**Background**

A T-shirt print shop works in short runs. Its staff pull every print by hand, which is tiring and uneven from shirt to shirt. It needs an automatic screen printing table: people lay the shirts out and take them off, and the machine prints them. The maker is a small sheet-metal and machine shop that will build 20 a year.

**Goals**

- Hold four shirts at once and print one every 7 s or faster while working through them.
- Print an image of at least 300 × 350 mm.
- Lay a second colour within 0.5 mm of the first.
- Use the shop's own screens: 457 × 610 mm frames of 38 × 25 mm tube, 5 kg with ink.
- Let one person change the screen and remove the blades for washing without tools.
- Put the shirts 700 to 900 mm above the floor. Each shirt's support must bear 250 N at its free edge, where people lean.

**Constraints**

- The table stands along a wall. Moving parts included, it may take 4.6 m of length and 1.15 m of depth while printing, and 1.4 m of depth when opened for service.
- Mass: 300 kg at most.
- Supply: single phase, 200 V, 600 W. The shop has no compressed air.
- No cable or hose may hang over the shirts or trail in the aisle.
- The air carries lint, and surfaces are wiped with water and solvent.
- Electrical equipment follows IEC 60204-1. Where moving parts pass the shirt supports, they keep the 25 mm finger gap of ISO 13854 or stop before they crush.
- There is no budget for dedicated press tools or moulds. Welding and assembly are done by hand.

The designer's answer:

## Who moves, the shirt or the screen?

| Choice | Taken | Alternative, and why it loses |
|---|---|---|
| Layout | Four fixed boards, one travelling printer | Carousel: two opposite 500 mm boards and a 200 mm hub need 1.2 m of depth, over the 1.15 m limit |
| Opening | Head hinged on the wall side | Vertical lift: needs guides kept in step over a 1 m head |
| Squeegee stroke | Along the table | Across it: for a 350 mm image the upward push reaches 532 mm from the hinge instead of 357 mm, or 104 N m instead of 70 |
| Blade force | Air cylinders, compressor on board | Motor and screw: needs force control to follow uneven boards |
| Power feed | Conductor rail behind the wall rail | Cable chain: a moving loop half the 2.7 m travel long |

Boards are 600 × 450 mm at 570 mm pitch, tops at 800 mm. Each sits on an arm from the wall side, so a shirt pulls on from the aisle. The 4 m rails leave a parking bay: the parked carriage clears the last board by 93 mm.

## Six seconds a print

Travel takes 2.5 s, latching 0.2, lowering 1.2, blade 0.2, stroke 1.0, raising 0.7 and unlatching 0.2: 6.0 s. The return stroke floods the screen during travel.

| Axis | Needs | Has |
|---|---|---|
| Travel, 250 mm/s | (94 + 5) kg × 1.67 m/s² + 18 N rolling = 183 N | 140 N continuous, 210 N peak |
| Lift | 176 N m head + 5 kg at 0.357 m = about 195 N m | 2 × 1,257 mm² × 0.7 MPa × 0.158 m = 278 N m |
| Stroke, 500 mm/s | 196 N × 0.8 drag + 6 kg × 5 m/s² = 187 N | 215 N, held there by the driver's 6.5 A limit; the motor's own 320 N peak would draw 10 A |
| Squeegee | Adjustable pressure | 491 mm² × 0.1 to 0.4 MPa = 49 to 196 N |
| Latch | Pull the carriage into place | 126 N / tan(20° + 8.5° friction) = 232 N |

Masses and drag are estimates.

A 50 W gearmotor drives a 20 mm cross shaft by chain, with a wheel on each rail. Under half the peak torque the shaft winds up 0.1 mm at the far wheel, so the carriage stays square. Four side rollers grip an anodised datum strip with 0.04 mm of play.

The lift cylinders have their shortest lever, 158 mm, with the head down, so the closed position governs. At full pressure each hinge bearing takes about 0.9 kN, small for a 6204.

## Landing colour on colour

A motor brake can't place the carriage finely enough. A hardened fork drops over a wedge at each station. It catches the wedge from 2.9 mm either side and has 0.08 mm of play in its guide. The travel brake is released while it seats.

The hinge lies only 22 mm above the mesh. Over the last 3 mm of closing at the aisle edge the screen shifts 22 × 3/585 = 0.11 mm sideways. A wave spring takes the play out of the hinge bearings.

## Keeping the screen down without pushing it down

The head sinks under its own weight against 2.5 bar in the lift cylinders. That leaves (176 − 99) N m / 0.585 m = about 130 N at the screen's aisle edge, or about 160 N with a 5 kg screen in it. The squeegee pushes back with 196 N × 0.357 m = 70 N m, nearly all the 77 N m that remain. The back pressure is therefore vented once the head is down, and the full 176 N m holds it.

The slide runs on two 20 mm shafts. The squeegee meets the board after 37 of its 40 mm, so pressure sets the force, not position. Raised, its edge clears the shop's frame by 8.6 mm, and the screen slides out to the aisle below it. Hand screws hold screen and blades.

## Twenty a year: saw, laser, fold

| Pieces | Material | Process, and what it asks |
|---|---|---|
| Legs, ties, posts, rails, beams, stringers, board arms, carriage bars | S235 tube | Sawn square, most drilled; welded or bolted |
| Caps, feet, lugs, seats, hangers, shoes, motor and roller plates, hooks | S235 plate | Laser-cut, some tapped or bent |
| Blade jaws, cylinder bridge, brackets, board backings | S235, zinc | Laser-cut; brackets bent, jaws tapped |
| Clamp bars, adjuster blocks, blade posts | S235 bar, zinc | Sawn, jig-drilled |
| Guards, apron, mast, blue cover, control box, lid, stands, air panel | DC01 | Laser-cut, folded, powder-coated; play for the coat |
| Hood, nose bracket, wear plate, screen ledges | 304 | Laser-cut; all but the wear plate bent; bare |
| Head cheeks, slide plate, blade carriers, holders, straps, flood blade, chassis | 6061-T6 plate | Laser-cut, most drilled |
| Head bars, stop blocks | 6061-T6 bar | Sawn, jig-drilled |
| Bearing housings, latch guide | 6061-T6 | Milled; housings bored |
| Cross and hinge shafts | C45 | Sawn, ground |
| Register blocks, fork | C45 | Cut, milled, hardened |
| Hubs, stub axles, spacers, bushes | 11SMnPb30 | Turned |
| Boards | Plywood | Routed, lacquered |

Motors, cylinders, valves, compressor, bearings, guides, belt, chain, sensors and controls are bought.

## Power and air that travel along

The conductor rail feeds a collector with two shoes on the earth pole. One mains cable crosses beside the hinge, where lifting hardly stretches it, and reaches the control box. Sensor leads and latch tubes run in clips under the far carriage bar. Six tubes rise from the hood to the valves under the blue cover. A print takes 2.2 l of air, so ten a minute use 22 of the compressor's 32 l/min.

## Building it, and getting back in

Weld the leg frames, then bolt on beams and rails. Fit datum strip and register blocks, then level each board on three studs. Lower the finished carriage onto the rails before its hooks go under the strip. Thread the slide onto its shafts before the head cheeks close round it. Hinge the head, pin the lift cylinders, then add hood, mast, cover and control box. For service the head opens 35°; the cover comes off with its tubes in place, once the cables through it and its earth lead are disconnected.

## Checked against the brief

The model below doesn't yet have the changes that I ask for here: the light curtain, the new runs for the lift tubes and the lift switches' lead, the longer blades, the trimmed boards and the mat for the mast's fan. They hold up its release.

- **Four shirts, 7 s:** met by calculation, 6.0 s along the row; to be timed with the longer lift tubes, which may cost 1.0 s at most.
- **Image:** not surely met: its 350 mm side is as long as the blades, and setting the screen can shift it 3 mm past them, so they must grow to 356 mm. Along the table both sweep the same 345 mm.
- **0.5 mm register:** to be tested; the known plays are 0.08 and 0.04 mm.
- **Screens, 5 kg, no tools:** met; four hand screws hold the screen and one each blade.
- **Height:** met, 800 mm.
- **250 N at the edge:** strength met against S235's 235 MPa: 250 N × 481 mm / 12,600 mm³ = 10 MPa at the arm's bolt hole, and 369 N × 30 mm / 198 mm³ = 56 MPa in the seat by its front stud; sag to be tested.
- **Length:** met, 4.12 m with the carriage at both ends of travel.
- **Depth:** met, about 1.01 m with the head at its 10° working lift and 1.23 m at 35°; the light curtain may stand out 0.14 m further at most.
- **Mass:** 260 kg, an estimate; to be weighed.
- **Supply:** not yet shown in steady running; 192 W at 24 V with losses, plus 350 W for the compressor, is about 570 W, on estimated loads. With the stroke motor's full 10 A, short peaks of 288 W at 24 V would take it to about 680 W. Its driver is therefore set to hold it to 6.5 A, which still gives 215 N for the 187 N needed: 288 W − 3.5 A × 24 V = 204 W, or about 585 W in all. With the light curtain added that is too near 600 W to call met, so the draw must be measured, also while the carriage speeds up. Missed while the compressor starts: the current reaches 9 A. Can the buyer's supply bear the 9 A start?
- **No hanging lines:** met for the supply, which trails nothing; missed under the head, where the lift tubes loop down to 41 mm above the boards and the lift switches' lead to 66 mm. The tubes and this lead must cross beside the hinges, as the mains cable does, and run clipped along the carriage bars; the longer tubes may slow the lift. Loose, the stroke sensors' two leads would hang to 66 mm too, so two clips hold them to the far cheek, whose edge reaches 40 mm lower.
- **IEC 60204-1:** earthing and stop circuit are designed to it; to be tested.
- **Finger gaps:** 25 and 26 mm at the board ends as drawn, but welding can take 1 mm of that, so the boards must be trimmed at the aisle end. Over the boards the far bumper and shaft trough pass at only 12 mm, and the raised screen holder at 20 mm; they rely on stopping. The carriage needs about 26 mm (12.5 for delay, 13.5 for braking), and the near bumper gives 42; the far one's travel has still to be specified. To be tested.
- **Lint, water, solvent:** open. Felts wipe the rails and a mat filters the control box's air, but the mast's fan needs a mat too; paint, lacquer and rubber must be tried with the shop's solvent.
- **No press tools or moulds:** met; the processes tabled above need none.

One weak spot I don't accept: the closing screen can press a hand with about 160 N at its aisle edge and 265 N at its middle, and no sensor guards that side. A safety light curtain along the carriage's aisle side must stop the head when a hand reaches in; its height, its distance from the screen and the head's stopping time with the longer lift tubes have to be worked out and tested.

Also open: one leg frame's tie crosses 60 mm below the fourth board and crowds a long shirt. The shop's longest must be tried there, and the frame moved if it catches.

Weak spots I accept:

- The longest rail span is 1.5 m. A 300 N wheel at its middle sags it up to 0.9 mm, taken as simply supported, out of a 3 mm screen gap. The boards' studs trim this.
- Frames over 33 mm thick need the blades out first.
- The compressor rides on the head and adds to the lift load.

design.py (build123d, millimetres) builds the pieces and their assembly, and ends with product, the parts list, where each made piece names the folder of its shop programs. Part 1 of 5:

FILE: design.py
"""Travelling automatic screen printer on a T-shirt line table.

x runs across the table from wall to aisle, y along it, z up. On the carriage and the head, y counts from the screen's centre.
"""

from functools import cache
from math import cos, dist, pi, radians, sin, tan

from build123d import *


# Stock
TUBE_WALL, LIGHT_WALL, TUBE_R = 3.175, 2.1, 4
SHEET_18, SHEET_14, SHEET_13, SHEET_11 = 1.21, 1.9, 2.28, 3.04  # by gauge
PLATE_5, PLATE_6, PLATE_8, PLATE_10, PLATE_13, PLATE_16, PLATE_19 = 4.76, 6.35, 7.94, 9.53, 12.7, 15.88, 19.05
LEAD_IN = 0.5
PITCH = {3: 0.5, 4: 0.7, 5: 0.8, 6: 1, 8: 1.25, 10: 1.5, 12: 1.75, 16: 2}  # ISO 261
CLEAR = {3: 3.4, 4: 4.5, 5: 5.5, 6: 6.6, 8: 9, 10: 11}  # ISO 273
HEXAGON = {4: (7, 2.8, 3.2), 5: (8, 3.5, 4.7), 6: (10, 4, 5.2), 8: (13, 5.3, 6.8), 10: (16, 6.4, 8.4), 12: (18, 7.5, 10.8), 16: (24, 10, 14.8)}  # across flats, head, nut
CAP_HEAD = {3: (5.5, 2.5), 4: (7, 3), 5: (8.5, 4), 6: (10, 5), 8: (13, 6)}  # head, key
BUTTON_HEAD = {4: (7.6, 2.5), 5: (9.5, 3), 6: (10.5, 4), 8: (14, 5)}
FLAT_HEAD = {4: (8.96, 2.5), 5: (11.2, 3)}  # ISO 10642
CLINCH = {4: (5.4, 7.9, 2), 5: (6.4, 8.7, 2), 6: (8.7, 11, 4)}  # hole, body, height
RIVET_NUT = {4: (6, 11), 6: (9, 14), 8: (11, 16)}  # hole, length
RIVET_HEAD = 1  # depth of the 90 degree countersunk head
PLAIN_WASHER_T, CLIP_T, CLIP_TAB = 1.6, 1.5, 8
THICK_WASHER_D, THICK_WASHER_T = {5: 15, 6: 17}, {5: 2, 6: 3}  # DIN 7349
SEAT_PRESS = 0.02  # N7
BEARINGS = {608: (8, 22, 7, 12.5), 6201: (12, 32, 10, 18.4), 6204: (20, 47, 14, 28.6)}  # ISO 15: bore, outside, width; inner ring

# Platens
PLATEN_L, PLATEN_W, PLATEN_T, PLATEN_R, PLATEN_EDGE = 600, 450, 18, 40, 2
PLATEN_TOP, STATION_PITCH = 800, 570
MID_X = PLATEN_L / 2
STATIONS = [k * STATION_PITCH for k in range(4)]
BACKING_L, BACKING_W = 400, 240
BOARD_SCREWS = [(i * 180, j * 100) for i in (-1, 1) for j in (-1, 1)]
LEVEL_STUDS = [(-135, -75), (-135, 75), (160, 0)]
SEAT_RIM = 18
ARM_W, ARM_H, ARM_X0, ARM_X1 = 50.8, 76.2, -40, 430

# Table frame
WALL_X, AISLE_X = -91, 691
TRACKS = ((WALL_X, 1), (AISLE_X, -1))  # each rail, and the way inward from it
RAIL_TOP, RAIL_H, WALL_RAIL_W, AISLE_RAIL_W = 785, 44.45, 44.45, 31.75
RAIL_Y0 = -610  # near end
RAIL_Y1 = 3390
RAIL_L, RAIL_Z = RAIL_Y1 - RAIL_Y0, RAIL_TOP - RAIL_H / 2
FRAMES = [-540, 320, 1820, 3320]
LEG, LEG_Z0 = 31.75, 70
LEG_Z1 = RAIL_TOP - RAIL_H - PLATE_10
CAP_L, CAP_BOLT, FOOT_PLATE = 108, 38, 44
TIE_L, TIE_H, TIE_TOP, LOW_TIE_TOP = AISLE_X - WALL_X - LEG, 44.45, 722, 222
POST = 25.4
BEAM, BEAM_XS, BEAM_TOP = 50.8, (-11, 119), TIE_TOP - TIE_H
STRINGER, MID_STRINGER_X, AISLE_STRINGER_X = 38.1, 369, 729
LUG_W, LUG_L, LUG_BOLT = 41, 110, 40
BUFFER_PLATE_H, BUFFER_D, BUFFER_L = 105, 25, 25
ISOLATOR_Z, ISOLATOR_SCREW, EARTH_Z, MAINS_PLUG_AT = 560, 35, 470, (80, -590, 18)
CONDUCTOR_T, CONDUCTOR_L, CONDUCTOR_Z, POLES, POLE_W, POLE_T, POLE_DEPTH, POLE_SHORT = 14, RAIL_L - 200, 735, (-12, 0, 12), 5, 2, 10, 30
BRUSH_L, BRUSHES = 30, [(20, z) for z in POLES] + [(-20, POLES[-1])]  # two shoes run on the earth pole, IEC 60204-1
POLE_X = WALL_X - WALL_RAIL_W / 2 - CONDUCTOR_T + POLE_DEPTH - POLE_T

# Datum strip, trip dogs and register blocks
STRIP_W, STRIP_H, STRIP_TOP = 30, 60, 805
STRIP_X = AISLE_X + (AISLE_RAIL_W + STRIP_W) / 2
SLOT_MOUTH, SLOT_LIP, SLOT_W, SLOT_DEPTH, STRIP_CORE = 8.2, 2.2, 16.5, 9, 6.8  # slot 8 of the 30 series
STRIP_SCREW_Z = STRIP_TOP - STRIP_H + STRIP_W / 2
STRIP_SCREWS = [RAIL_Y0 + 145 + 530 * k for k in range(8)]
CONDUCTOR_SCREWS = [RAIL_Y0 + 200 + 900 * k for k in range(5)]
DOGS = [775, 1005, 2240, 3135]
KNOB_D, KNOB_H, KNOB_THREAD, COLLAR_D, COLLAR_H = 36, 18, 12, 19, 13
BLOCK_L, BLOCK_H, BLOCK_Z, BLOCK_SCREW = 104, 20, 752, 36
WEDGE_BASE, WEDGE_H, WEDGE_ANGLE, WEDGE_FREE, WEDGE_R = 14, 10, 20, 2, 2.5

# Carriage frame
PARK_Y, TRAVEL = 2690, (-2712, 12)
BAR, BAR_Z0 = 31.75, 868
BAR_Z, BAR_TOP = BAR_Z0 + BAR / 2, BAR_Z0 + BAR
CAR_HALF, CAR_TAIL = 550, 650
CROSS_Y = CAR_HALF - BAR / 2
SHOE_W, SHOE_T, SHOE_Z0, FELT_H, FELT_T, FELT_SCREW_Z = 20, PLATE_13, 789, 22, 5, 798
ROLLER_YS, ROLLER_Z, ROLLER_PLAY, ROLLER_SET = (-400, 490), 797, 0.04, 1.5  # each outer roller is set to the strip in a slot
ROLLER_X = (STRIP_W + ROLLER_PLAY + BEARINGS[608][1]) / 2
ROLLER_PLATE_IN, ROLLER_PLATE_OUT, ROLLER_PLATE_W, DOG_SENSOR_Y = 40, 42, 70, 20
ROLLER_POST_D, ROLLER_POST_L = 12.7, BAR_Z0 - PLATE_10 - ROLLER_Z - BEARINGS[608][2]
HOOK_W, HOOK_LIP, HOOK_GAP, HOOK_SCREW = 40, 36, 2, 11
NOSE_X, NOSE_W, NOSE_L, NOSE_Z, NOSE_SCREW = 375, 110, 70, 850, 38
EYE_X, EYE_Y, EYE_HOLE, BUMPER_Y, BUMPER_FREE = 22, 32, 18.5, 59, 42  # the carriage stops in 26 of the bumper's free travel
BARRIER_Z, BARRIER_SIZE, BARRIER_SCREW = PLATEN_TOP + 15, (12, 30, 17), 10  # a light beam between the near shoes
JUNCTION_X, JUNCTION_SCREW = 628, 25
COLLECTOR_Y, COLLECTOR_X, COLLECTOR_W, COLLECTOR_T, COLLECTOR_SCREW = 250, -160, 50, 29, 14
ARM_CLIP, CARRIAGE_EARTH_Y, BAR_TIES, LOOM_H = (16, 830), 325, (-320, -40, 130, 400), 8.4
LOOM_D, LOOM_XS, LEAD_TIES = 18.4, (40, 215, 390, 565), (-30, 270, 570)

# Travel drive
WHEEL_D, WHEEL_W, TYRE_BORE, GLUE_GAP, HUB_L, HUB_BOSS, HUB_RECESS_D, HUB_RECESS = 80, 22, 63, 0.06, 24, 27, 30, 8
WAVE_L = (BAR + WHEEL_W) / 2 - HUB_L  # wave springs, as fitted; the pair takes up 1 of welding scatter each way
HUB_D = TYRE_BORE - GLUE_GAP
AXLE_Z, IDLE_Y, DRIVE_Y = RAIL_TOP + WHEEL_D / 2, -480, 600
SHAFT_D, SHAFT_FIT, SHAFT_THREAD = 20, 0.02, 18
CROSS_SHAFT_L = AISLE_X - WALL_X + WHEEL_W - 2 * HUB_RECESS
KEY, KEY_L, KEY_SEAT, KEY_TOP = 6, 14, 3.5, 12.8  # DIN 6885 A
WASHER_D, WASHER_T = 27, SHEET_11
HOUSING_W, HOUSING_BOLT, HOUSING_BORE = 62, 19, 41
HANGER_W, HANGER_H = 50, 68
AXLE_HEAD_D, AXLE_HEAD_T, AXLE_SEAT_L, AXLE_L, AXLE_RELIEF = 17, 2, 29, 43, (7.6, 3)
AXLE_FLATS, AXLE_HEX_D, AXLE_HEX_H = 13, 14.5, 4  # a socket holds the axle against its nut
AXLE_SPACER_L = (BAR - BEARINGS[6201][2]) / 2
MOTOR_FRAME, MOTOR_PCD, MOTOR_PILOT, MOTOR_SHAFT_D, GEARHEAD_L, MOTOR_L = 90, 104, 34, 12, 50, 110
TRAVEL_SHAFT_L, STROKE_SHAFT_L, SPROCKET_HUB, SPROCKET_SCREW = 32, 42, 17, 11
CHAIN_PITCH, CHAIN_TEETH, CHAIN_ROLLER, CHAIN_X, CHAIN_TAKE_UP = 9.525, 16, 6.35, 635, 4  # ISO 606 06B
CHAIN_R, CHAIN_SPAN = CHAIN_PITCH / 2 / sin(pi / CHAIN_TEETH), 10 * CHAIN_PITCH
TRAVEL_MOTOR_X, TRAVEL_MOTOR_Z = 619, AXLE_Z + CHAIN_SPAN  # the chain guard passes the platens' ends at 25, ISO 13854
KEY_XS = (2 - (CROSS_SHAFT_L - KEY_L) / 2, CHAIN_X + 8 - MID_X, (CROSS_SHAFT_L - KEY_L) / 2 - 2)
GUARD_Y, GUARD_W, GUARD_DROP, GUARD_TAB, GUARD_SCREWS = 46, 30, 126, 22, ((59, 0), (59, 32))
APRON_X0, APRON_X1, APRON_Y, APRON_TOP, APRON_SCREWS = -54, TRAVEL_MOTOR_X - 2, 677, 866, (-10, 230, 470)
TROUGH_W, TROUGH_Z0, TROUGH_FLANGE = 58, PLATEN_TOP + 12, 14
TROUGH_SCREWS = [(x, DRIVE_Y + s * (TROUGH_W / 2 + 9)) for x in (-20, 280, 480) for s in (-1, 1)]
FENDER_L, FENDER_H, FENDER_DEPTH, FENDER_SCREWS = 720, 50, 60, (-270, -90, 90, 270)  # the far bumper, from rail to rail
FENDER_Z = TROUGH_Z0 + FENDER_H / 2

# Register latch
LATCH_Y, LATCH_STROKE, LATCH_SEATED = -190, 20, 17  # the fork seats with 3 of stroke in hand
FORK_W, FORK_T, FORK_L, FORK_PLAY = 25.2, 12.5, 114, 0.08
FORK_Z = BLOCK_Z + BLOCK_H / 2 + WEDGE_FREE + LATCH_SEATED
GUIDE_W, GUIDE_T, GUIDE_H, GUIDE_BOLT, GUIDE_LOW, LATCH_SCREW = 76.2, 25.4, 100, 29, 88, 19
GUIDE_FACE_X = AISLE_X - BAR / 2 - SHEET_14
LATCH_X = GUIDE_FACE_X - (FORK_T + FORK_PLAY) / 2
PROBE_X = AISLE_X - AISLE_RAIL_W / 2 - PLATE_8 / 2  # over the middle of the wedge
PROBE_AHEAD, PROBE_GAP, PROBE_L, PROBE_SET, PROBE_SCREW_X, PROBE_SCREW_ZS = 60, 18, 13, 1.5, 654, (828, 845)  # reads the wedge before the fork comes to it
PROBE_Z = BLOCK_Z + BLOCK_H / 2 + WEDGE_H + PROBE_GAP + PROBE_L - SHEET_11

# Head
HOOD_W, HOOD_L, HOOD_H, HOOD_TOP = 500, 1010, 68, 970
DECK = HOOD_TOP - SHEET_18
HOOD_SCREW_Y, HOOD_CLIP_Y, LOOM_YS, HOOD_GROMMET, HEAD_EARTH_X = 430, 345, (130, 475), (120, 400), 165
SKIRT_SCREW_Y, SKIRT_SCREW_Z = 445, 925
PORT_XS, PORT_Y, PORT_HOLE = [80 * k - 200 for k in range(6)], -478, 14.5
BUNDLE_X, BUNDLE_Y, BUNDLE_Z, BUNDLE_JOINS = -192, -390, 1070, (-130, -62, 14, 78, 140)
HOSE_POST_D, HOSE_POST_L = 12.7, 80
HEAD_BAR_T, SIDE_BAR_H, END_BAR_H, DECK_BAR_W = 12.7, 63.5, 57.15, 31.75
HEAD_IN_X, HEAD_IN_Y, HEAD_Z0 = 227, 490, DECK - SIDE_BAR_H
JOINT_ZS, DECK_YS, DECK_SCREW = (930, 953), (-260, -70, 210), 9
STOP_X, STOP_Z, STOP_W, STOP_L, STOP_H, STOP_SCREW, STOP_BOLT_L = 200, 916, 56, 44.45, 25.4, 18, 90

# Head lift
HINGE_X, HINGE_Z, LIFT, WORKING_LIFT = -57, AXLE_Z, 35, 10  # its housings pass the platens' ends at 26, ISO 13854
CHEEK_Y, CHEEK_Z0, CHEEK_NOSE, CHEEK_STEP_Z, CHEEK_KNEE = 321, 826, 22, 896, 60
HINGE_GAP, STUB_L, HINGE_BOLTS, HINGE_EAR = 8, 52, (-6, 21), 16
STUB_Y = CHEEK_Y + PLATE_13 + HINGE_GAP + BEARINGS[6204][2]
HINGE_WAVE_L = 7  # as fitted; it takes up 1 of welding scatter each way
HINGE_SHAFT_L = 2 * STUB_Y + HINGE_WAVE_L  # both end washers seat on the shaft, and a wave spring preloads the bearings
RAM_Y, RAM_FOOT, RAM_TIP, RAM_STROKE, RAM_SPARE = 465, (460, BAR_Z), (125, 950), 125, 2.5
RAM_D, RAM_CAP_D, RAM_CAP_L, RAM_PORTS, RAM_ROD = 42, 46, 30, (45, 230), 14
RAM_L = dist(RAM_FOOT, RAM_TIP)
EYE_W, PIVOT_D, PIVOT_PLAY, PIVOT_COLLAR_D, PIVOT_L = 14, 12, 0.06, 18, 14.4
PIVOT_COLLAR_L = HEAD_IN_Y - RAM_Y - PIVOT_L / 2
BOSS_D, BOSS_L = 22.225, CAR_HALF - BAR - HEAD_IN_Y

# Screen and its clamps
SCREEN_W, SCREEN_L, SCREEN_TUBE, SCREEN_H, SCREEN_WALL = 457, 610, 38.1, 25.4, 1.6  # 18 x 24 inch frame
MESH_T, MESH_Z = 0.3, PLATEN_TOP + 3
SCREEN_Z = MESH_Z + MESH_T + SCREEN_H / 2
CLAMP_BAR, CLAMP_W, CLAMP_L, CLAMP_X, CLAMP_SCREW, THUMB_Y, THUMB_L = 15.875, 28.575, 110, 177, 35, 298, 35
CLAMP_SLOT, OFF_CONTACT_SET = 40, 4  # takes frames to 38 thick; for thick garments both ledges are set higher, in the cheeks' oversize holes
CLAMP_Z, CLAMP_SCREWS = MESH_Z + CLAMP_SLOT + CLAMP_BAR / 2, [i * CLAMP_X + j * CLAMP_SCREW for i in (-1, 1) for j in (-1, 1)]
CLAMP_Y = CHEEK_Y - SHEET_13 - CLAMP_W / 2
LEDGE_LIP, LEDGE_H, LEDGE_WAIST = 32, 61, 36
ADJUSTER_X, ADJUSTER_W, ADJUSTER_H, END_ADJUSTER_X = -CLAMP_X - (CLAMP_L + CLAMP_BAR) / 2, 44.45, 50, 110  # the screen can be set 3 each way
ADJUSTER_Y, ADJUSTER_Z = CHEEK_Y - SHEET_13 - ADJUSTER_W / 2, SCREEN_Z + 1

# Squeegee stroke
STROKE, PRINT_STROKE, GUIDE_X, GUIDE_Z = 500, (-215, 185), 190, 918
GUIDE_SHAFT_L = 2 * (CHEEK_Y + PLATE_13)
BUSH_W, BUSH_L, BUSH_H, BUSH_HOLES = 54, 96, 42, (40, 70)  # SC20LUU
SLIDE_W, SLIDE_L, SLIDE_Z = 436, 102, GUIDE_Z + BUSH_H / 2
SADDLE_W, SADDLE_L, BRIDGE_W, BRIDGE_SCREWS = 116, 136, 84, (64, 60)
BELT_X, BELT_W, BELT_BACK, PULLEY_D, PULLEY_TEETH, FLANGE_D = -100, 15, 1.8, 30.7, 20, 36  # HTD 5M
PULLEY_Z, PULLEY_Y, IDLER_Y = SLIDE_Z - BELT_BACK - PULLEY_D / 2, 393, -366
IDLER_W, IDLER_RIM, IDLER_BORE = 21, 2, 18
BRACKET_X, BRACKET_FOOT, BRACKET_SCREW_X, BRACKET_SCREW_Z = -75, 44, 32, 25
IDLER_SPACER_L = BRACKET_X - BELT_X - BEARINGS[608][2] / 2 - PLAIN_WASHER_T
JACK_X, JACK_L, PAD_X = -82, 60, -140
BELT_PITCH, TOOTH_R, TOOTH_SUNK, GRIP_W, GRIP_TEETH, GRIP_SCREWS = 5, 1.6, 0.6, 42, 12, (26, 36)
NIP_X, NIP_H, NIP_BEYOND, NIP_TAB, NIP_SCREW = -117, 52, 23, 18, 12
SENSOR_PLACES, END_SENSOR_YS, END_SENSOR_Z, LEAD_CLIP_YS, LEAD_CLIP_Z = (225, 250, 275), (-250, 225), 932, (-130, 130), 920
TWIN_CLIP_D, TWIN_CLIP_XS, TWIN_CLIP_Z = 6.2, (-35, -115), 858  # hold both stroke sensors' leads to the far cheek
HOSE_RAIL_X, HOSE_RAIL_Z, HOSE_RAIL_T, HOSE_RAIL_H, HOSE_RAIL_SCREW, HOSE_TIES, LIFT_LINE_X = 136, 909, 9.525, 31.75, 9, (-220, -20), 154

# Blades
BLADE_Y, BLADE_LIFT, BLADE_LEAN, BLADE_L, BLADE_H, RUBBER_T = 39, 40, 15, 350, 45, 7  # 45 x 7 squeegee strip
PRINT_DROP, FLOOD_SHORT = 37, 5.5  # the squeegee presses the mesh on the platen with 3 of stroke in hand; the flood blade stops 0.5 over the mesh
EDGE_Y, EDGE_Z = 26, PLATEN_TOP + MESH_T + PRINT_DROP
STRAP_W, BLADE_SCREWS = 22, (-150, -90, -30, 30, 90, 150)
BLADE_SCREW_H = BLADE_H - STRAP_W / 2
CARRIER_W, CARRIER_Z0, CARRIER_NOTCH, RAIL_X = 120, 868, 44, 40
HOLDER_STOP = CARRIER_W / 2 + PLATE_10 + CAP_HEAD[4][0] / 2
JAW_PLAY, JAW_WALL, JAW_BACK, JAW_SCREW_ZS, JAW_SET = 0.6, 5, 9, (894, 916), 3  # the jaws' slots level the blade, and lean it 10 to 20 degrees
WAY_W, WAY_T, WAY_L, WAY_PITCH, RUNNER_SIZE, RUNNER_HOLES = 12, 8, 90, 25, (27, 45, 13), 20  # MGN12H
RUNNER_SINK_D, RUNNER_SINK = 6, 2.7
RUNNER_Z, WAY_HOLES = SLIDE_Z - 24, [WAY_PITCH * (k - 1.5) for k in range(4)]
BLADE_POST_W, BLADE_POST_T, BLADE_POST_SCREW = 28.575, 9.525, 8
BLADE_POST_Y = BLADE_Y + (PLATE_10 + BLADE_POST_T) / 2 + RUNNER_SIZE[2]
BLADE_BODY, BLADE_BODY_L, BLADE_BOLT = 40, 62.5, 14
ROD_END_Z = SLIDE_Z + PLATE_10 - BLADE_BODY_L - 5

# Blue cover, and the mast inside it
MAST_X, MAST_LEAN, MAST_Y = 62, 28, (DECK_YS[1] + DECK_YS[2]) / 2
COVER_W, COVER_DEPTH, COVER_FOOT, COVER_TOP, COVER_ROOF, COVER_ROOF_ANGLE, COVER_KINK = 320, 105, -52, 455, 72, 68, 385
COVER_PLAY = 0.5  # a side, under the blue cover and the ends of the box's lid
MAST_W, MAST_L, MAST_DEPTH, MAST_FOOT, NAPE_L, NAPE_ANGLE = COVER_W - 2 * (SHEET_18 + COVER_PLAY), 380, 100, 28, 100, 21
MAST_SCREW_XS, COVER_SCREWS = (MID_X + BUNDLE_X, 152), ((30, 50), (330, 50))
BUNDLE_HOLE, CONDUIT_HOLE, GROMMET_D = (95, 68), (95, 80), 36
MAST_EARTH, COVER_EARTH = (175, 25), (215, 10)
VALVES_AT, COMPRESSOR_AT, RECEIVER_AT, UNIT_SCREW, MOUNT_H = (95, 0), (300, 100), (250, -92), 25, 10
COMPRESSOR_FEET, FAN_AT, FAN, FAN_T, FAN_HOLES, VENT_W = (-50, 50), (95, 105), 80, 25, 71.5, 5
PANEL_X, PANEL_W, PANEL_H, REGULATORS_AT, DRAIN_AT = 285, 120, 170, ((-32, 125), (32, 125)), (32, 45)  # air panel behind the control box

# Control box
BOX_W, BOX_L, BOX_H, LID_H, BOX_TILT = 258, 400, 137, 20, 13
BOX_X, BOX_Y, BOX_Z = 415, (DECK_YS[0] + DECK_YS[1]) / 2, 1070
STAND_W, STAND_FLANGE, STAND_SCREW, STAND_WEB = 130, 26, 45, 17
BOX_SCREWS = [(s * STAND_SCREW, y - BOX_Y - 2 * STAND_WEB - SHEET_13) for y in DECK_YS[:2] for s in (-1, 1)]
LID_SCREW_Y, LID_SCREW_DROP, LID_PLAY = 150, 12, 1.6  # the lid hooks on two studs, with that play, and is screwed flat against the aisle wall
GLAND_Z, GLAND_HOLE, AISLE_GLANDS, WALL_GLANDS, FAR_GLANDS = 60, 16.5, (-20, 15), (135, 170), (-40, 0, 40, 80)
CONTROL_HOLE = 22.3  # IEC 60947-5-1
STOP_AT, RED_AT, GREEN_AT, RESET_AT, DIALS_AT = (90, 0), (45, -95), (45, 0), (-100, -95), ((5, 0), (-45, 10))
LID_NOTCH = (56, 6)
SPEED_KNOBS, BOX_FAN_AT, BOX_VENT_AT, FILTER_T = ((-15, 95), (35, 95)), (22, 68), (-88, 72), 4
CHASSIS_W, CHASSIS_L = 244, 376
SUPPLY_AT, DRIVERS_AT, EARTH_AT, BOX_EARTH, LID_EARTH = (0, 126), ((-58, 10), (58, 10)), (100, -165), (100, 100), (100, 160)
SUPPLY_SIZE, SUPPLY_HOLES, DRIVER_SIZE, EAR = (215, 115, 30), (150, 50), (80, 60, 35), 6
DIN_W, DIN_H, DIN_L, DIN_AT, DIN_SCREW, DIN_SKIRT = 35, 7.5, 86, (78, -82), 25, 5  # IEC 60715 top-hat rail
DIN_UNITS = {"Fuse block": (50, 24.6, 72, 52), "Breaker": (80, 35, 85, 69), "Safety relay": (109, 22.5, 99, 109)}  # x, width, length, height
PCB_L, PCB_W, PCB_T, PCB_AT, PCB_HOLE_D, PCB_STANDOFF = 150, 90, 1.6, (-42, -72), 3.2, 8
PCB_HOLES = [(70 * i, 40 * j) for i in (-1, 0, 1) for j in (-1, 1)]
PLUGS = {"J1": (-68, -20), "J2": (-68, 20), "J3": (48, 38), "J4": (20, 38), "J5": (-22, 38), "J6": (25, -38), "J8": (-13, -38)}
PLUG_PITCH = 2.5  # JST XH


# Features

WAYS = {"+X": (0, 90, 0), "-X": (0, -90, 0), "+Y": (-90, 0, 0), "-Y": (90, 0, 0), "+Z": (0, 0, 0), "-Z": (180, 0, 0)}
UP = (Align.CENTER, Align.CENTER, Align.MIN)
DOWN = (Align.CENTER, Align.CENTER, Align.MAX)
RISING = (Align.CENTER, Align.MIN)
BOTH = (-1, 1)


def at(x, y, z, way="+Z", sign=1):
    """A place whose own z points that way, or against it."""
    if sign < 0:
        way = ("-" if way[0] == "+" else "+") + way[1]
    return Location((x, y, z), WAYS[way])


def on(z, points, way="+Z"):
    return [at(x, y, z, way) for x, y in points]


def corners(length, width):
    return [(i * length / 2, j * width / 2) for i in BOTH for j in BOTH]


def drilled(d, depth, places):
    with Locations(*places):
        Cylinder(d / 2, depth, align=DOWN, mode=Mode.SUBTRACT)


def tapped(d, depth, places):
    """Blind threads, with the tap drill two pitches deeper."""
    core, deep = round(d - PITCH[d] + 0.01, 1) / 2, depth + 2 * PITCH[d]
    drilled(d, depth, places)
    drilled(2 * core, deep, places)
    with Locations(*[place * at(0, 0, -deep, "-Z") for place in places]):
        Cone(core, 0, core / tan(radians(59)), align=UP, mode=Mode.SUBTRACT)


def bolted(d, size, wall, places):
    """A cap screw goes in through the first wall of a tube and clamps the second."""
    drilled(CLEAR[d], size, places)
    drilled(CAP_HEAD[d][0] + 1.5, wall, places)


def sunk(d, head, places):
    with Locations(*places):
        Cone(d / 2, head / 2, (head - d) / 2, align=DOWN, mode=Mode.SUBTRACT)


def riveted(d, wall, places):
    hole = RIVET_NUT[d][0]
    drilled(hole, wall, places)
    sunk(hole, hole + 2 * RIVET_HEAD, places)


def block(length, width, height, place=(0, 0, 0), r=0, mode=Mode.ADD):
    with BuildSketch(Plane(place)) as outline:
        if r:
            RectangleRounded(length, width, r)
        else:
            Rectangle(length, width)
    extrude(outline.sketch, height, mode=mode)


def boss(d, height, place=(0, 0, 0), mode=Mode.ADD):
    with Locations(place):
        Cylinder(d / 2, height, align=UP, mode=mode)


def hexagon(flats, height, z=0, mode=Mode.ADD):
    with BuildSketch(Plane.XY.offset(z)) as outline:
        RegularPolygon(flats / 2, 6, major_radius=False)
    extrude(outline.sketch, height, mode=mode)


def turned(*points):
    """A profile of (radius, z), revolved about z."""
    with BuildSketch(Plane.XZ) as profile:
        Polygon(*points, align=None)
    revolve(profile.sketch, Axis.Z)


def ring(outside, bore, length, edge=LEAD_IN):
    r = outside / 2
    turned((bore / 2, 0), (r - edge, 0), (r, edge), (r, length - edge), (r - edge, length), (bore / 2, length))


def tube(plane, width, height, wall, length, r=TUBE_R):
    with BuildSketch(plane) as section:
        RectangleRounded(width, height, r)
        RectangleRounded(width - 2 * wall, height - 2 * wall, r - wall, mode=Mode.SUBTRACT)
    extrude(section.sketch, length)


def bend_radius(t):
    return round(1.3 * t * 2) / 2


def setback(t):
    return bend_radius(t) + t


def flange(plane, start, end, angle, t, length=0, wider=0, outline=None):
    """An edge flange on the sheet that lies on plane, left of start to end; a positive angle folds up. Gives the flange's plane, whose y runs away from the bend."""
    a, b, up = plane.from_local_coords(start), plane.from_local_coords(end), plane.z_dir
    along = (a - b).normalized()
    hinge = Axis(a + up * setback(t), along) if angle > 0 else Axis(a - up * bend_radius(t), -along)
    revolve(Face(Wire.make_polygon([a, b, b + up * t, a + up * t])), hinge, abs(angle))
    origin = hinge.position + ((a + b) / 2 - hinge.position).rotate(Axis((0, 0, 0), hinge.direction), abs(angle))
    folded = Plane(origin, x_dir=along, z_dir=up.rotate(Axis((0, 0, 0), hinge.direction), abs(angle)))
    with BuildSketch(folded) as flat:
        if outline:
            Polygon(*[tuple(folded.to_local_coords(Vector(p)))[:2] for p in outline], align=None)
        else:
            Rectangle((a - b).length + 2 * wider, length, align=RISING)
    extrude(flat.sketch, t, dir=folded.z_dir)
    return folded


def tray(length, width, height, t):
    """A floor with four walls and closed corners, by its outer sizes."""
    x, y = length / 2 - setback(t), width / 2 - setback(t)
    block(2 * x, 2 * y, t)
    rim = [(-x, -y), (x, -y), (x, y), (-x, y)]
    for start, end in zip(rim, rim[1:] + rim[:1]):
        flange(Plane.XY, start, end, 90, t, height - setback(t), wider=bend_radius(t) - 0.3)


def wedge(rise):
    """Half the width of the register wedge at that height above its base."""
    return WEDGE_BASE / 2 - rise * tan(radians(WEDGE_ANGLE))


LENGTHWISE = Plane((0, 0, 0), x_dir=(1, 0, 0), z_dir=(0, 1, 0))
MOTOR_SCREWS = corners(MOTOR_PCD * cos(pi / 4), MOTOR_PCD * cos(pi / 4))
LEANING = Rot(90 + BLADE_LEAN, 0, 0)  # of a blade: y runs up from its edge, z toward the other blade


# Table

def make_leg():
    with BuildPart() as leg:
        tube(Plane.XY, LEG, LEG, TUBE_WALL, LEG_Z1 - LEG_Z0)
    return leg.part


def make_feed_leg():
    with BuildPart() as leg:
        add(make_leg())
        bolted(5, LEG, TUBE_WALL, [at(0, LEG / 2, ISOLATOR_Z - LEG_Z0 + s * ISOLATOR_SCREW, "+Y") for s in BOTH])
        riveted(4, TUBE_WALL, [at(0, -LEG / 2, EARTH_Z - LEG_Z0, "-Y")])
    return leg.part


def make_upper_tie():
    with BuildPart() as tie:
        tube(Plane.YZ.offset(-TIE_L / 2), LEG, TIE_H, TUBE_WALL, TIE_L)
        bolted(8, TIE_H, TUBE_WALL, [at(x - MID_X, 0, TIE_H / 2) for x in BEAM_XS])
    return tie.part


def make_lower_tie():
    with BuildPart() as tie:
        tube(Plane.YZ.offset(-TIE_L / 2), LEG, LEG, LIGHT_WALL, TIE_L)
        riveted(8, LIGHT_WALL, [at(MID_STRINGER_X - MID_X, 0, LEG / 2)])
    return tie.part


def make_post():
    with BuildPart() as post:
        tube(Plane.XY, POST, POST, LIGHT_WALL, BEAM_TOP - LOW_TIE_TOP)
    return post.part


def make_cap_plate():
    with BuildPart() as plate:
        block(LEG, CAP_L, PLATE_10, r=4)
        drilled(CLEAR[8] + 1, PLATE_10, [at(0, s * CAP_BOLT, PLATE_10) for s in BOTH])
    return plate.part


def make_foot_plate():
    with BuildPart() as plate:
        block(FOOT_PLATE, FOOT_PLATE, PLATE_16, r=5)
        drilled(16, PLATE_16, [at(0, 0, PLATE_16)])
    return plate.part


def make_stringer_lug():
    with BuildPart() as lug:
        block(LUG_W, LUG_L, PLATE_8, (LUG_W / 2, 0, 0), r=4)
        drilled(8, PLATE_8, [at(AISLE_STRINGER_X - AISLE_X - LEG / 2, s * LUG_BOLT, PLATE_8) for s in BOTH])
    return lug.part


def rail(width):
    tube(LENGTHWISE, width, RAIL_H, TUBE_WALL, RAIL_L)
    riveted(8, TUBE_WALL, [at(0, y - RAIL_Y0 + s * CAP_BOLT, -RAIL_H / 2, "-Z") for y in FRAMES for s in BOTH])


def make_wall_rail():
    with BuildPart() as part:
        rail(WALL_RAIL_W)
        riveted(6, TUBE_WALL, [at(-WALL_RAIL_W / 2, y - RAIL_Y0, 0, "-X") for y in CONDUCTOR_SCREWS])
    return part.part


def make_aisle_rail():
    with BuildPart() as part:
        rail(AISLE_RAIL_W)
        riveted(6, TUBE_WALL, [at(AISLE_RAIL_W / 2, y - RAIL_Y0, STRIP_SCREW_Z - RAIL_Z, "+X") for y in STRIP_SCREWS])
        riveted(6, TUBE_WALL, [at(-AISLE_RAIL_W / 2, y + LATCH_Y + s * BLOCK_SCREW - RAIL_Y0, BLOCK_Z - RAIL_Z, "-X") for y in STATIONS for s in BOTH])
    return part.part


def make_beam():
    with BuildPart() as beam:
        tube(LENGTHWISE, BEAM, BEAM, TUBE_WALL, RAIL_L)
        riveted(8, TUBE_WALL, [at(0, y - RAIL_Y0, BEAM / 2) for y in FRAMES + STATIONS])
    return beam.part


def make_middle_stringer():
    with BuildPart() as stringer:
        tube(LENGTHWISE, STRINGER, STRINGER, LIGHT_WALL, RAIL_L)
        bolted(8, STRINGER, LIGHT_WALL, [at(0, y - RAIL_Y0, STRINGER / 2) for y in FRAMES])
    return stringer.part


def make_aisle_stringer():
    with BuildPart() as stringer:
        tube(LENGTHWISE, STRINGER, STRINGER, LIGHT_WALL, RAIL_L)
        bolted(8, STRINGER, LIGHT_WALL, [at(0, y - RAIL_Y0 + s * LUG_BOLT, STRINGER / 2) for y in FRAMES for s in BOTH])
    return stringer.part


def make_buffer_plate():
    with BuildPart() as plate:
        block(WALL_RAIL_W, BUFFER_PLATE_H, PLATE_10, (0, BUFFER_PLATE_H / 2 - RAIL_H - WHEEL_D / 2, 0), r=TUBE_R)
        drilled(8, PLATE_10, [at(0, 0, PLATE_10)])
    return plate.part


def strip_section():
    face, lip, floor = STRIP_W / 2, STRIP_W / 2 - SLOT_LIP, STRIP_W / 2 - SLOT_DEPTH
    half = [(SLOT_MOUTH / 2, face), (SLOT_MOUTH / 2, lip), (SLOT_W / 2, lip), (SLOT_W / 2, lip - 2.5), (SLOT_MOUTH / 2, floor)]
    slot = [(-x, y) for x, y in half] + half[::-1]
    with BuildSketch() as section:
        with Locations((0, -STRIP_H / 2)):
            RectangleRounded(STRIP_W, STRIP_H, 2)
            RectangleRounded(STRIP_W - 2 * SLOT_LIP, SLOT_DEPTH, 1, mode=Mode.SUBTRACT)
        for centre, turns in ((-face, (-90, 0, 90)), (face - STRIP_H, (-90, 90, 180))):
            with Locations((0, centre)):
                Circle(STRIP_CORE / 2, mode=Mode.SUBTRACT)
                for turn in turns:
                    Polygon(*slot, align=None, rotation=turn, mode=Mode.SUBTRACT)
    return section.sketch


def make_datum_strip():
    with BuildPart() as strip:
        extrude(Plane.XZ * strip_section(), RAIL_L, dir=(0, 1, 0))
        bolted(6, STRIP_W, SLOT_DEPTH, [at(STRIP_W / 2, y - RAIL_Y0, STRIP_SCREW_Z - STRIP_TOP, "+X") for y in STRIP_SCREWS])
    return strip.part


def make_dog_knob():
    with BuildPart() as knob:
        ring(KNOB_D, 0, KNOB_H, edge=2)
        tapped(8, KNOB_THREAD, [at(0, 0, KNOB_H)])
    return knob.part


def make_dog_collar():
    with BuildPart() as collar:
        ring(COLLAR_D, CLEAR[8], COLLAR_H)
    return collar.part


def make_register_block():
    top = BLOCK_H / 2
    with BuildPart() as part:
        with BuildSketch() as outline:
            RectangleRounded(BLOCK_L, BLOCK_H, 3)
            Polygon((-wedge(0), top), (wedge(0), top), (wedge(WEDGE_H), top + WEDGE_H), (-wedge(WEDGE_H), top + WEDGE_H), align=None)
            fillet(outline.vertices().filter_by_position(Axis.X, -WEDGE_BASE, WEDGE_BASE).group_by(Axis.Y)[0], WEDGE_R)
            with GridLocations(2 * BLOCK_SCREW, 0, 2, 1):
                SlotOverall(14, CLEAR[6], mode=Mode.SUBTRACT)
        extrude(amount=PLATE_8)
    return part.part


def make_platen_arm():
    with BuildPart() as arm:
        tube(Plane.YZ.offset(ARM_X0), ARM_W, ARM_H, TUBE_WALL, ARM_X1 - ARM_X0)
        bolted(8, ARM_H, TUBE_WALL, [at(x, 0, ARM_H / 2) for x in BEAM_XS])
    return arm.part


def make_platen_seat():
    with BuildPart() as seat:
        with BuildSketch():
            Polygon(*reversed(LEVEL_STUDS), align=None)
            offset(amount=SEAT_RIM)
        extrude(amount=PLATE_5)
        drilled(CLEAR[6], PLATE_5, on(PLATE_5, LEVEL_STUDS))
    return seat.part


def make_platen_backing():
    with BuildPart() as plate:
        block(BACKING_L, BACKING_W, SHEET_11, r=15)
        block(BACKING_L / 2, BACKING_W / 2, SHEET_11, r=20, mode=Mode.SUBTRACT)
        drilled(6, SHEET_11, on(SHEET_11, LEVEL_STUDS))
        with Locations(*on(SHEET_11, BOARD_SCREWS)):
            CounterSinkHole(CLEAR[4] / 2, 4, counter_sink_angle=90)
    return plate.part


def make_platen():
    with BuildPart() as platen:
        with BuildSketch() as outline:
            Rectangle(PLATEN_L, PLATEN_W)
            fillet(outline.vertices().group_by(Axis.X)[-1], PLATEN_R)
            fillet(outline.vertices().group_by(Axis.X)[0], 2 * PLATEN_EDGE)
        extrude(amount=PLATEN_T)
        fillet(platen.edges().group_by(Axis.Z)[-1], PLATEN_EDGE)
        drilled(2.8, 13.5, on(0, BOARD_SCREWS, "-Z"))
    return platen.part


# Carriage

def side_tube(outward):
    tube(LENGTHWISE.offset(-CAR_HALF), BAR, BAR, TUBE_WALL, CAR_HALF + CAR_TAIL)
    bolted(8, BAR, TUBE_WALL, [at(outward * BAR / 2, DRIVE_Y + s * HOUSING_BOLT, 0, "+X", outward) for s in BOTH])


def make_wall_bar():
    with BuildPart() as bar:
        side_tube(-1)
        riveted(6, TUBE_WALL, [at(0, COLLECTOR_Y + s * COLLECTOR_SCREW, BAR / 2) for s in BOTH])
        riveted(4, TUBE_WALL, [at(0, CARRIAGE_EARTH_Y, BAR / 2)])
    return bar.part


def make_aisle_bar():
    with BuildPart() as bar:
        side_tube(1)
        bolted(6, BAR, TUBE_WALL, [at(BAR / 2, LATCH_Y + s * GUIDE_BOLT, 0, "+X") for s in BOTH])
    return bar.part


def make_far_bar():
    with BuildPart() as bar:
        tube(Plane.YZ.offset(-TIE_L / 2), BAR, BAR, TUBE_WALL, TIE_L)
        riveted(6, TUBE_WALL, [at(x - MID_X, BAR / 2, 0, "+Y") for x in APRON_SCREWS])
        riveted(4, TUBE_WALL, [at(x - MID_X, 0, -BAR / 2, "-Z") for x in LOOM_XS])
    return bar.part


def make_near_bar():
    with BuildPart() as bar:
        tube(Plane.YZ.offset(-TIE_L / 2), BAR, BAR, TUBE_WALL, TIE_L)
        riveted(6, TUBE_WALL, [at(NOSE_X - MID_X + s * NOSE_SCREW, -BAR / 2, 0, "-Y") for s in BOTH])
        riveted(4, TUBE_WALL, [at(JUNCTION_X - MID_X + s * JUNCTION_SCREW, 0, BAR / 2) for s in BOTH])
    return bar.part


def make_hinge_stub():
    with BuildPart() as stub:
        tube(Plane.YZ, BAR, BAR, TUBE_WALL, STUB_L)
        bolted(8, BAR, TUBE_WALL, [at(HINGE_X - WALL_X - BAR / 2 + x, BAR / 2, 0, "+Y") for x in HINGE_BOLTS])
    return stub.part


def make_end_shoe():
    """Closes a side bar, strikes the buffer and carries the wiper."""
    with BuildPart() as shoe:
        with BuildSketch() as outline:
            Rectangle(BAR, BAR)
            Rectangle(SHOE_W, BAR_Z - SHOE_Z0, align=(Align.CENTER, Align.MAX))
            fillet(outline.vertices(), 1.2)
        extrude(amount=SHOE_T)
        drilled(5, SHOE_T, [at(0, FELT_SCREW_Z - BAR_Z, SHOE_T)])
        drilled(4, SHOE_W, [at(SHOE_W / 2, BARRIER_Z - BAR_Z + s * BARRIER_SCREW, SHOE_T / 2, "+X") for s in BOTH])
    return shoe.part


def make_wiper():
    with BuildPart() as felt:
        block(SHOE_W, FELT_H, FELT_T, (0, RAIL_TOP + FELT_H / 2 - FELT_SCREW_Z, 0), r=1)
        drilled(CLEAR[5], FELT_T, [at(0, 0, FELT_T)])
    return felt.part


def make_wheel_hanger():
    with BuildPart() as hanger:
        with BuildSketch() as outline:
            Circle(HANGER_W / 2)
            Rectangle(HANGER_W, HANGER_H, align=RISING)
            fillet(outline.vertices().group_by(Axis.Y)[-1], 4)
        extrude(amount=PLATE_10)
        drilled(BEARINGS[6201][0] + 0.2, PLATE_10, [at(0, 0, PLATE_10)])
    return hanger.part


def make_roller_plate():
    with BuildPart() as plate:
        block(ROLLER_PLATE_IN + ROLLER_PLATE_OUT, ROLLER_PLATE_W, PLATE_10, ((ROLLER_PLATE_OUT - ROLLER_PLATE_IN) / 2, 0, 0), r=5)
        drilled(8, PLATE_10, [at(-ROLLER_X, 0, PLATE_10)])
        with BuildSketch(Plane((ROLLER_X, 0, 0))):
            SlotCenterToCenter(2 * ROLLER_SET, 8.4)
        extrude(amount=PLATE_10, mode=Mode.SUBTRACT)
        drilled(12, PLATE_10, [at(0, DOG_SENSOR_Y, PLATE_10)])
        tapped(5, 6.5, [at(ROLLER_PLATE_OUT, s * HOOK_SCREW, PLATE_10 / 2, "+X") for s in BOTH])
    return plate.part


def make_motor_plate():
    front, back, high = CAR_HALF - DRIVE_Y, GUARD_Y + GUARD_TAB + 2, MOTOR_FRAME / 2 + 4
    low = TRAVEL_MOTOR_Z - TROUGH_Z0
    with BuildPart() as plate:
        block(back - front, high + low, PLATE_6, ((front + back) / 2, (high - low) / 2, 0), r=3)
        with BuildSketch():
            SlotCenterToCenter(CHAIN_TAKE_UP, MOTOR_PILOT + 0.4, rotation=90)
            with Locations(*MOTOR_SCREWS):
                SlotCenterToCenter(CHAIN_TAKE_UP, CLEAR[6], rotation=90)
            with Locations((0, -GUARD_DROP)):  # lets the cross shaft in from below
                SlotCenterToCenter(2 * (GUARD_DROP - CHAIN_SPAN), SHAFT_D + 6, rotation=90)
        extrude(amount=PLATE_6, mode=Mode.SUBTRACT)
        drilled(5, PLATE_6, on(PLATE_6, GUARD_SCREWS))
    return plate.part


def make_motor_gusset():
    """Stiffens the motor plate and closes the chain guard."""
    high = MOTOR_FRAME / 2 + 1
    with BuildPart() as gusset:
        block(GUARD_W, high + GUARD_DROP, SHEET_11, (GUARD_W / 2, (high - GUARD_DROP) / 2, 0), r=2)
    return gusset.part


def make_chain_guard():
    t, back, top = SHEET_18, setback(SHEET_18), MOTOR_FRAME / 2
    x, half, wall = GUARD_Y - back, (top + GUARD_DROP) / 2, GUARD_W - 2 * back
    with BuildPart() as guard:
        block(2 * x, 2 * half, t, (0, top - half, 0))
        flange(Plane.XY, (x, top), (-x, top), 90, t, wall)
        far = flange(Plane.XY, (-x, top), (-x, -GUARD_DROP), 90, t, wall)
        flange(far, (half, wall), (-half, wall), -90, t, GUARD_TAB - bend_radius(t))
        floor = flange(Plane.XY, (-x, -GUARD_DROP), (x, -GUARD_DROP), 90, t, wall - 1)
        flange(floor, (x, wall - 1), (-x, wall - 1), 90, t, 16)
        with BuildSketch():
            with Locations((x, -CHAIN_SPAN)):
                SlotCenterToCenter(2 * x, SHAFT_D + 6)
        extrude(amount=t, mode=Mode.SUBTRACT)
        drilled(CLEAR[5], t, [at(-y, z, GUARD_W) for y, z in GUARD_SCREWS])
    return guard.part


def make_pivot_boss():
    with BuildPart() as part:
        boss(BOSS_D, BOSS_L)
        tapped(8, 14, [at(0, 0, BOSS_L)])
    return part.part


def make_apron():
    """Roofs the cross shaft and carries the far bumper; x and y as on the carriage."""
    t, back = SHEET_14, setback(SHEET_14)
    near, far, left, right = CAR_HALF + back, APRON_Y - back, MID_X - FENDER_L / 2, MID_X + FENDER_L / 2
    top, low = t - back, TROUGH_Z0 - APRON_TOP + t
    with BuildPart() as apron:
        block(APRON_X1 - APRON_X0, far - near, t, ((APRON_X0 + APRON_X1) / 2, (near + far) / 2, 0))
        flange(Plane.XY, (APRON_X0, near), (TRAVEL_MOTOR_X - MOTOR_L - 10, near), 90, t, BAR_TOP - APRON_TOP - 2 * back)
        front = [(APRON_X0, top), (APRON_X1, top), (right, top - 10), (right, low), (left, low), (left, top - 10)]
        flange(Plane.XY, (APRON_X1, far), (APRON_X0, far), -90, t, outline=[(x, APRON_Y, z) for x, z in front])
        drilled(CLEAR[6], t, [at(x, CAR_HALF + t, BAR_Z - APRON_TOP + t, "+Y") for x in APRON_SCREWS])
        drilled(CLEAR[6], t, [at(MID_X + x, APRON_Y, FENDER_Z - APRON_TOP + t, "+Y") for x in FENDER_SCREWS])
        drilled(CLEAR[4], t, on(t, TROUGH_SCREWS))
    return apron.part


def make_shaft_guard():
    """A fixed trough under the apron that shuts the cross shaft in."""
    t, back = SHEET_18, setback(SHEET_18)
    half, run, high = TROUGH_W / 2 - back, (APRON_X1 - APRON_X0) / 2, APRON_TOP - SHEET_14 - TROUGH_Z0
    with BuildPart() as guard:
        block(2 * run, 2 * half, t, (APRON_X0 + run, 0, 0))
        for s in BOTH:
            wall = flange(Plane.XY, *[(APRON_X1, s * half), (APRON_X0, s * half)][::s], 90, t, high - 2 * back)
            flange(wall, (run, high - 2 * back), (-run, high - 2 * back), -90, t, TROUGH_FLANGE)
        drilled(CLINCH[4][0], t, [at(x, y - DRIVE_Y, high) for x, y in TROUGH_SCREWS])
    return guard.part


def housing_plate(left, right, bolts):
    """A bearing seat that hangs from a carriage tube by an ear from left to right."""
    outside, width, face = BEARINGS[6204][1] - SEAT_PRESS, BEARINGS[6204][2], [at(0, 0, PLATE_19)]
    with BuildSketch() as outline:
        Circle(HOUSING_W / 2)
        with Locations((left, 0)):
            Rectangle(right - left, BAR_TOP - AXLE_Z, align=Align.MIN)
        fillet(outline.vertices().group_by(Axis.Y)[-1], 5)
    extrude(outline.sketch, PLATE_19)
    drilled(HOUSING_BORE, PLATE_19, face)
    drilled(outside, width, face)
    sunk(outside, outside + 2 * LEAD_IN, face)
    drilled(8, PLATE_19, [at(x, BAR_Z - AXLE_Z, PLATE_19) for x in bolts])


def make_bearing_housing():
    with BuildPart() as housing:
        housing_plate(-HOUSING_W / 2, HOUSING_W / 2, (-HOUSING_BOLT, HOUSING_BOLT))
    return housing.part


def make_near_hinge_housing():
    with BuildPart() as housing:
        housing_plate(-HINGE_EAR, HOUSING_W / 2, HINGE_BOLTS)
    return housing.part


def make_far_hinge_housing():
    with BuildPart() as housing:
        add(make_near_hinge_housing().mirror(Plane.YZ))
    return housing.part


def shaft(length, d=SHAFT_D):
    boss(d, length, at(-length / 2, 0, 0, "+X"))
    tapped(8, SHAFT_THREAD, [at(s * length / 2, 0, 0, "+X", s) for s in BOTH])


def make_cross_shaft():
    with BuildPart() as part:
        shaft(CROSS_SHAFT_L)
        chamfer(part.edges().filter_by(GeomType.CIRCLE).group_by(SortBy.RADIUS)[-1], 0.3)
        with BuildSketch(Plane.XY.offset(SHAFT_D / 2)):
            with Locations(*[(x, 0) for x in KEY_XS]):
                SlotOverall(KEY_L, KEY)
        extrude(amount=-KEY_SEAT, mode=Mode.SUBTRACT)
    return part.part


def make_drive_hub():
    r, bore, c, length = HUB_D / 2, (SHAFT_D + SHAFT_FIT) / 2, LEAD_IN, HUB_L
    with BuildPart() as hub:
        turned((HUB_RECESS_D / 2, 0), (HUB_RECESS_D / 2, -HUB_RECESS), (bore, -HUB_RECESS), (bore, c - length), (bore + c, -length), (HUB_BOSS / 2, -length),
               (HUB_BOSS / 2, -WHEEL_W), (r - c, -WHEEL_W), (r, c - WHEEL_W), (r, -c), (r - c, 0))
        block(KEY_TOP, KEY, -length, (KEY_TOP / 2, 0, 0), mode=Mode.SUBTRACT)
    return hub.part


def make_idle_hub():
    r, seat, c, depth = HUB_D / 2, (BEARINGS[6201][1] - SEAT_PRESS) / 2, LEAD_IN, (WHEEL_W + BEARINGS[6201][2]) / 2
    with BuildPart() as hub:
        turned((seat + c, 0), (seat, -c), (seat, -depth), (HUB_BOSS / 2, -depth), (HUB_BOSS / 2, -WHEEL_W), (r - c, -WHEEL_W), (r, c - WHEEL_W), (r, -c), (r - c, 0))
    return hub.part


def make_stub_axle():
    r, head, neck, c = BEARINGS[6201][0] / 2, AXLE_HEAD_D / 2, AXLE_RELIEF[0] / 2, LEAD_IN
    seat, corner, top = AXLE_SEAT_L - AXLE_RELIEF[1], AXLE_HEX_D / 2, -AXLE_HEAD_T - AXLE_HEX_H
    with BuildPart() as axle:
        turned((0, top), (corner - c, top), (corner, top + c), (corner, -AXLE_HEAD_T),
               (head - c, -AXLE_HEAD_T), (head, c - AXLE_HEAD_T), (head, 0), (r, 0), (r, seat - c), (r - c, seat), (neck, seat),
               (neck, AXLE_SEAT_L), (5, AXLE_SEAT_L), (5, AXLE_L - 1), (4, AXLE_L), (0, AXLE_L))
        with BuildSketch(Plane.XY.offset(top)):
            Circle(head)
            RegularPolygon(AXLE_FLATS / 2, 6, major_radius=False, mode=Mode.SUBTRACT)
        extrude(amount=AXLE_HEX_H, mode=Mode.SUBTRACT)
    return axle.part


def make_axle_spacer():
    with BuildPart() as spacer:
        ring(AXLE_HEAD_D, BEARINGS[6201][0] + 0.2, AXLE_SPACER_L)
    return spacer.part


def make_end_washer():
    with BuildPart() as washer:
        boss(WASHER_D, WASHER_T)
        Hole(CLEAR[8] / 2)
    return washer.part


def make_roller_post():
    with BuildPart() as post:
        boss(ROLLER_POST_D, ROLLER_POST_L)
        Hole(ROLLER_POST_D / 2 - LIGHT_WALL)
    return post.part


def make_hook():
    t, drop = PLATE_5, BAR_Z0 - PLATE_10 / 2 - (STRIP_TOP - STRIP_H - HOOK_GAP) - bend_radius(PLATE_5)
    with BuildPart() as hook:
        block(HOOK_W, drop + 9, t, (0, (9 - drop) / 2, 0))
        flange(Plane.XY, (-HOOK_W / 2, -drop), (HOOK_W / 2, -drop), -90, t, HOOK_LIP)
        drilled(CLEAR[5], t, [at(s * HOOK_SCREW, 0, t) for s in BOTH])
    return hook.part

def make_nose_bracket():
    t, back = SHEET_11, setback(SHEET_11)
    with BuildPart() as bracket:
        block(NOSE_W, NOSE_L - back, t, (0, (NOSE_L + back) / 2, 0))
        fillet(bracket.edges().filter_by(Axis.Z).group_by(Axis.Y)[-1], 6)
        flange(Plane.XY, (-NOSE_W / 2, back), (NOSE_W / 2, back), 90, t, BAR_TOP + 6 - NOSE_Z - back)
        drilled(CLEAR[6], t, [at(s * NOSE_SCREW, t, BAR_Z - NOSE_Z, "+Y") for s in BOTH])
        drilled(EYE_HOLE, t, [at(s * EYE_X, EYE_Y, t) for s in BOTH])
        drilled(CLEAR[6], t, [at(s * NOSE_SCREW, BUMPER_Y, t) for s in BOTH])
    return bracket.part


def make_collector_arm():
    t, reach = SHEET_11, WALL_X - COLLECTOR_X
    tip = bend_radius(t) - reach
    with BuildPart() as arm:
        block(12 - tip, COLLECTOR_W, t, ((12 + tip) / 2, 0, 0))
        flange(Plane.XY, (tip, COLLECTOR_W / 2), (tip, -COLLECTOR_W / 2), -90, t, BAR_TOP - CONDUCTOR_Z + 10)
        drilled(CLEAR[6], t, [at(0, s * COLLECTOR_SCREW, t) for s in BOTH])
        drilled(CLEAR[5], t, [at(-reach, s * COLLECTOR_SCREW, CONDUCTOR_Z - BAR_TOP, "+X") for s in BOTH])
        drilled(CLEAR[5], t, [at(-reach, ARM_CLIP[0], ARM_CLIP[1] - BAR_TOP, "+X")])
    return arm.part


def make_latch_guide():
    with BuildPart() as guide:
        block(GUIDE_W, GUIDE_H, -GUIDE_T, (0, -GUIDE_H / 2, 0))
        block(FORK_W + FORK_PLAY, GUIDE_H, -FORK_T - FORK_PLAY, (0, -GUIDE_H / 2, 0), mode=Mode.SUBTRACT)
        tapped(6, 14, [at(s * GUIDE_BOLT, -drop, 0) for s in BOTH for drop in (BAR / 2, GUIDE_LOW)])
        tapped(5, 12, [at(s * LATCH_SCREW, 0, LATCH_X - GUIDE_FACE_X, "+Y") for s in BOTH])
        tapped(5, 12, [at(-GUIDE_W / 2, z - BAR_TOP, PROBE_SCREW_X - GUIDE_FACE_X, "-X") for z in PROBE_SCREW_ZS])
    return guide.part


def make_sensor_bracket():
    t, heel, left, right = SHEET_11, PROBE_AHEAD - GUIDE_W / 2, PROBE_SCREW_X - PROBE_X - 8, 12
    bend = heel - setback(t)
    with BuildPart() as bracket:
        block(right - left, 2 * bend, t, ((left + right) / 2, 0, 0))
        fillet(bracket.edges().filter_by(Axis.Z).group_by(Axis.Y)[0], 4)
        flange(Plane.XY, (right, bend), (left, bend), 90, t, PROBE_SCREW_ZS[-1] - PROBE_Z)
        with BuildSketch():
            SlotCenterToCenter(2 * PROBE_SET, 12.5)
        extrude(amount=t, mode=Mode.SUBTRACT)
        drilled(CLEAR[5], t, [at(PROBE_SCREW_X - PROBE_X, heel, z - PROBE_Z, "+Y") for z in PROBE_SCREW_ZS])
    return bracket.part


def make_wear_plate():
    with BuildPart() as plate:
        block(GUIDE_W, GUIDE_H, SHEET_14, (0, -GUIDE_H / 2, 0), r=2)
        drilled(CLEAR[6], SHEET_14, [at(s * GUIDE_BOLT, -drop, SHEET_14) for s in BOTH for drop in (BAR / 2, GUIDE_LOW)])
    return plate.part


def make_latch_fork():
    mouth, root = wedge(WEDGE_FREE), wedge(WEDGE_FREE + WEDGE_H)
    with BuildPart() as fork:
        with BuildSketch() as outline:
            Rectangle(FORK_W, FORK_L, align=RISING)
            Polygon((-mouth, 0), (mouth, 0), (root, WEDGE_H), (-root, WEDGE_H), align=None, mode=Mode.SUBTRACT)
            fillet(outline.vertices().group_by(Axis.Y)[1], WEDGE_R)
        extrude(amount=FORK_T / 2, both=True)
        tapped(6, 12, [at(0, FORK_L, 0, "+Y")])
    return fork.part


# Head

def make_cheek():
    """Hinge arm and cross member of the head; its origin lies on the head's centre line, level with the hinge."""
    hinge, nose, low, step, top = HINGE_X - MID_X, CHEEK_NOSE, CHEEK_Z0 - HINGE_Z, CHEEK_STEP_Z - HINGE_Z, DECK - HINGE_Z

    def face(*points):
        return [at(x, z - HINGE_Z, PLATE_13) for x, z in points]

    with BuildPart() as cheek:
        with BuildSketch() as outline:
            Polygon((hinge - nose, -nose), (hinge + nose, -nose), (hinge + CHEEK_KNEE, low), (HEAD_IN_X, low), (HEAD_IN_X, top), (-HEAD_IN_X, top),
                    (-HEAD_IN_X, step), (-HEAD_IN_X - 15, step), (hinge - nose, nose), align=None)
            fillet(outline.vertices().filter_by_position(Axis.Y, -nose, step), 8)
            with Locations((BELT_X, PULLEY_Z - HINGE_Z)):
                RectangleRounded(BELT_W + 6, PULLEY_D + 16, 7, mode=Mode.SUBTRACT)
            with Locations((50, 75)):  # way for the blades' tubes
                RectangleRounded(140, 90, 15, mode=Mode.SUBTRACT)
            with Locations((LIFT_LINE_X, HOSE_RAIL_Z - HINGE_Z)):  # way for the lift's tubes
                SlotOverall(28, 14, rotation=90, mode=Mode.SUBTRACT)
            with Locations((-205, 62)):  # way for the sensor leads
                SlotOverall(24, 14, mode=Mode.SUBTRACT)
        extrude(amount=PLATE_13)
        bores = face((hinge, HINGE_Z), (-GUIDE_X, GUIDE_Z), (GUIDE_X, GUIDE_Z))
        drilled(SHAFT_D + SHAFT_FIT, PLATE_13, bores)
        sunk(SHAFT_D + SHAFT_FIT, SHAFT_D + SHAFT_FIT + 2 * LEAD_IN, bores)
        drilled(CLEAR[6] + OFF_CONTACT_SET, PLATE_13, face(*[(x, CLAMP_Z + OFF_CONTACT_SET / 2) for x in (ADJUSTER_X, *CLAMP_SCREWS)]))
        drilled(6, PLATE_13, face((PAD_X, SLIDE_Z + PLATE_10 / 2)))
        drilled(6, PLATE_13, face(*[(BRACKET_X + BRACKET_SCREW_X, PULLEY_Z + s * BRACKET_SCREW_Z) for s in BOTH]))
        drilled(5, PLATE_13, face((JACK_X, PULLEY_Z), *[(NIP_X - NIP_SCREW, PULLEY_Z + s * NIP_SCREW) for s in BOTH], *[(x, TWIN_CLIP_Z) for x in TWIN_CLIP_XS]))
        drilled(CLEAR[5], PLATE_13, face(*[(HOSE_RAIL_X, HOSE_RAIL_Z + s * HOSE_RAIL_SCREW) for s in BOTH]))
        tapped(6, 12, [at(BUNDLE_X, top, PLATE_13 / 2, "+Y")])
        tapped(4, 11, [at(HEAD_EARTH_X, top, PLATE_13 / 2, "+Y")])
        tapped(6, 15, [at(s * HEAD_IN_X, z - HINGE_Z, PLATE_13 / 2, "+X", s) for s in BOTH for z in JOINT_ZS])
        drilled(6, nose, [at(hinge - nose, 0, PLATE_13 / 2, "-X")])
    return cheek.part
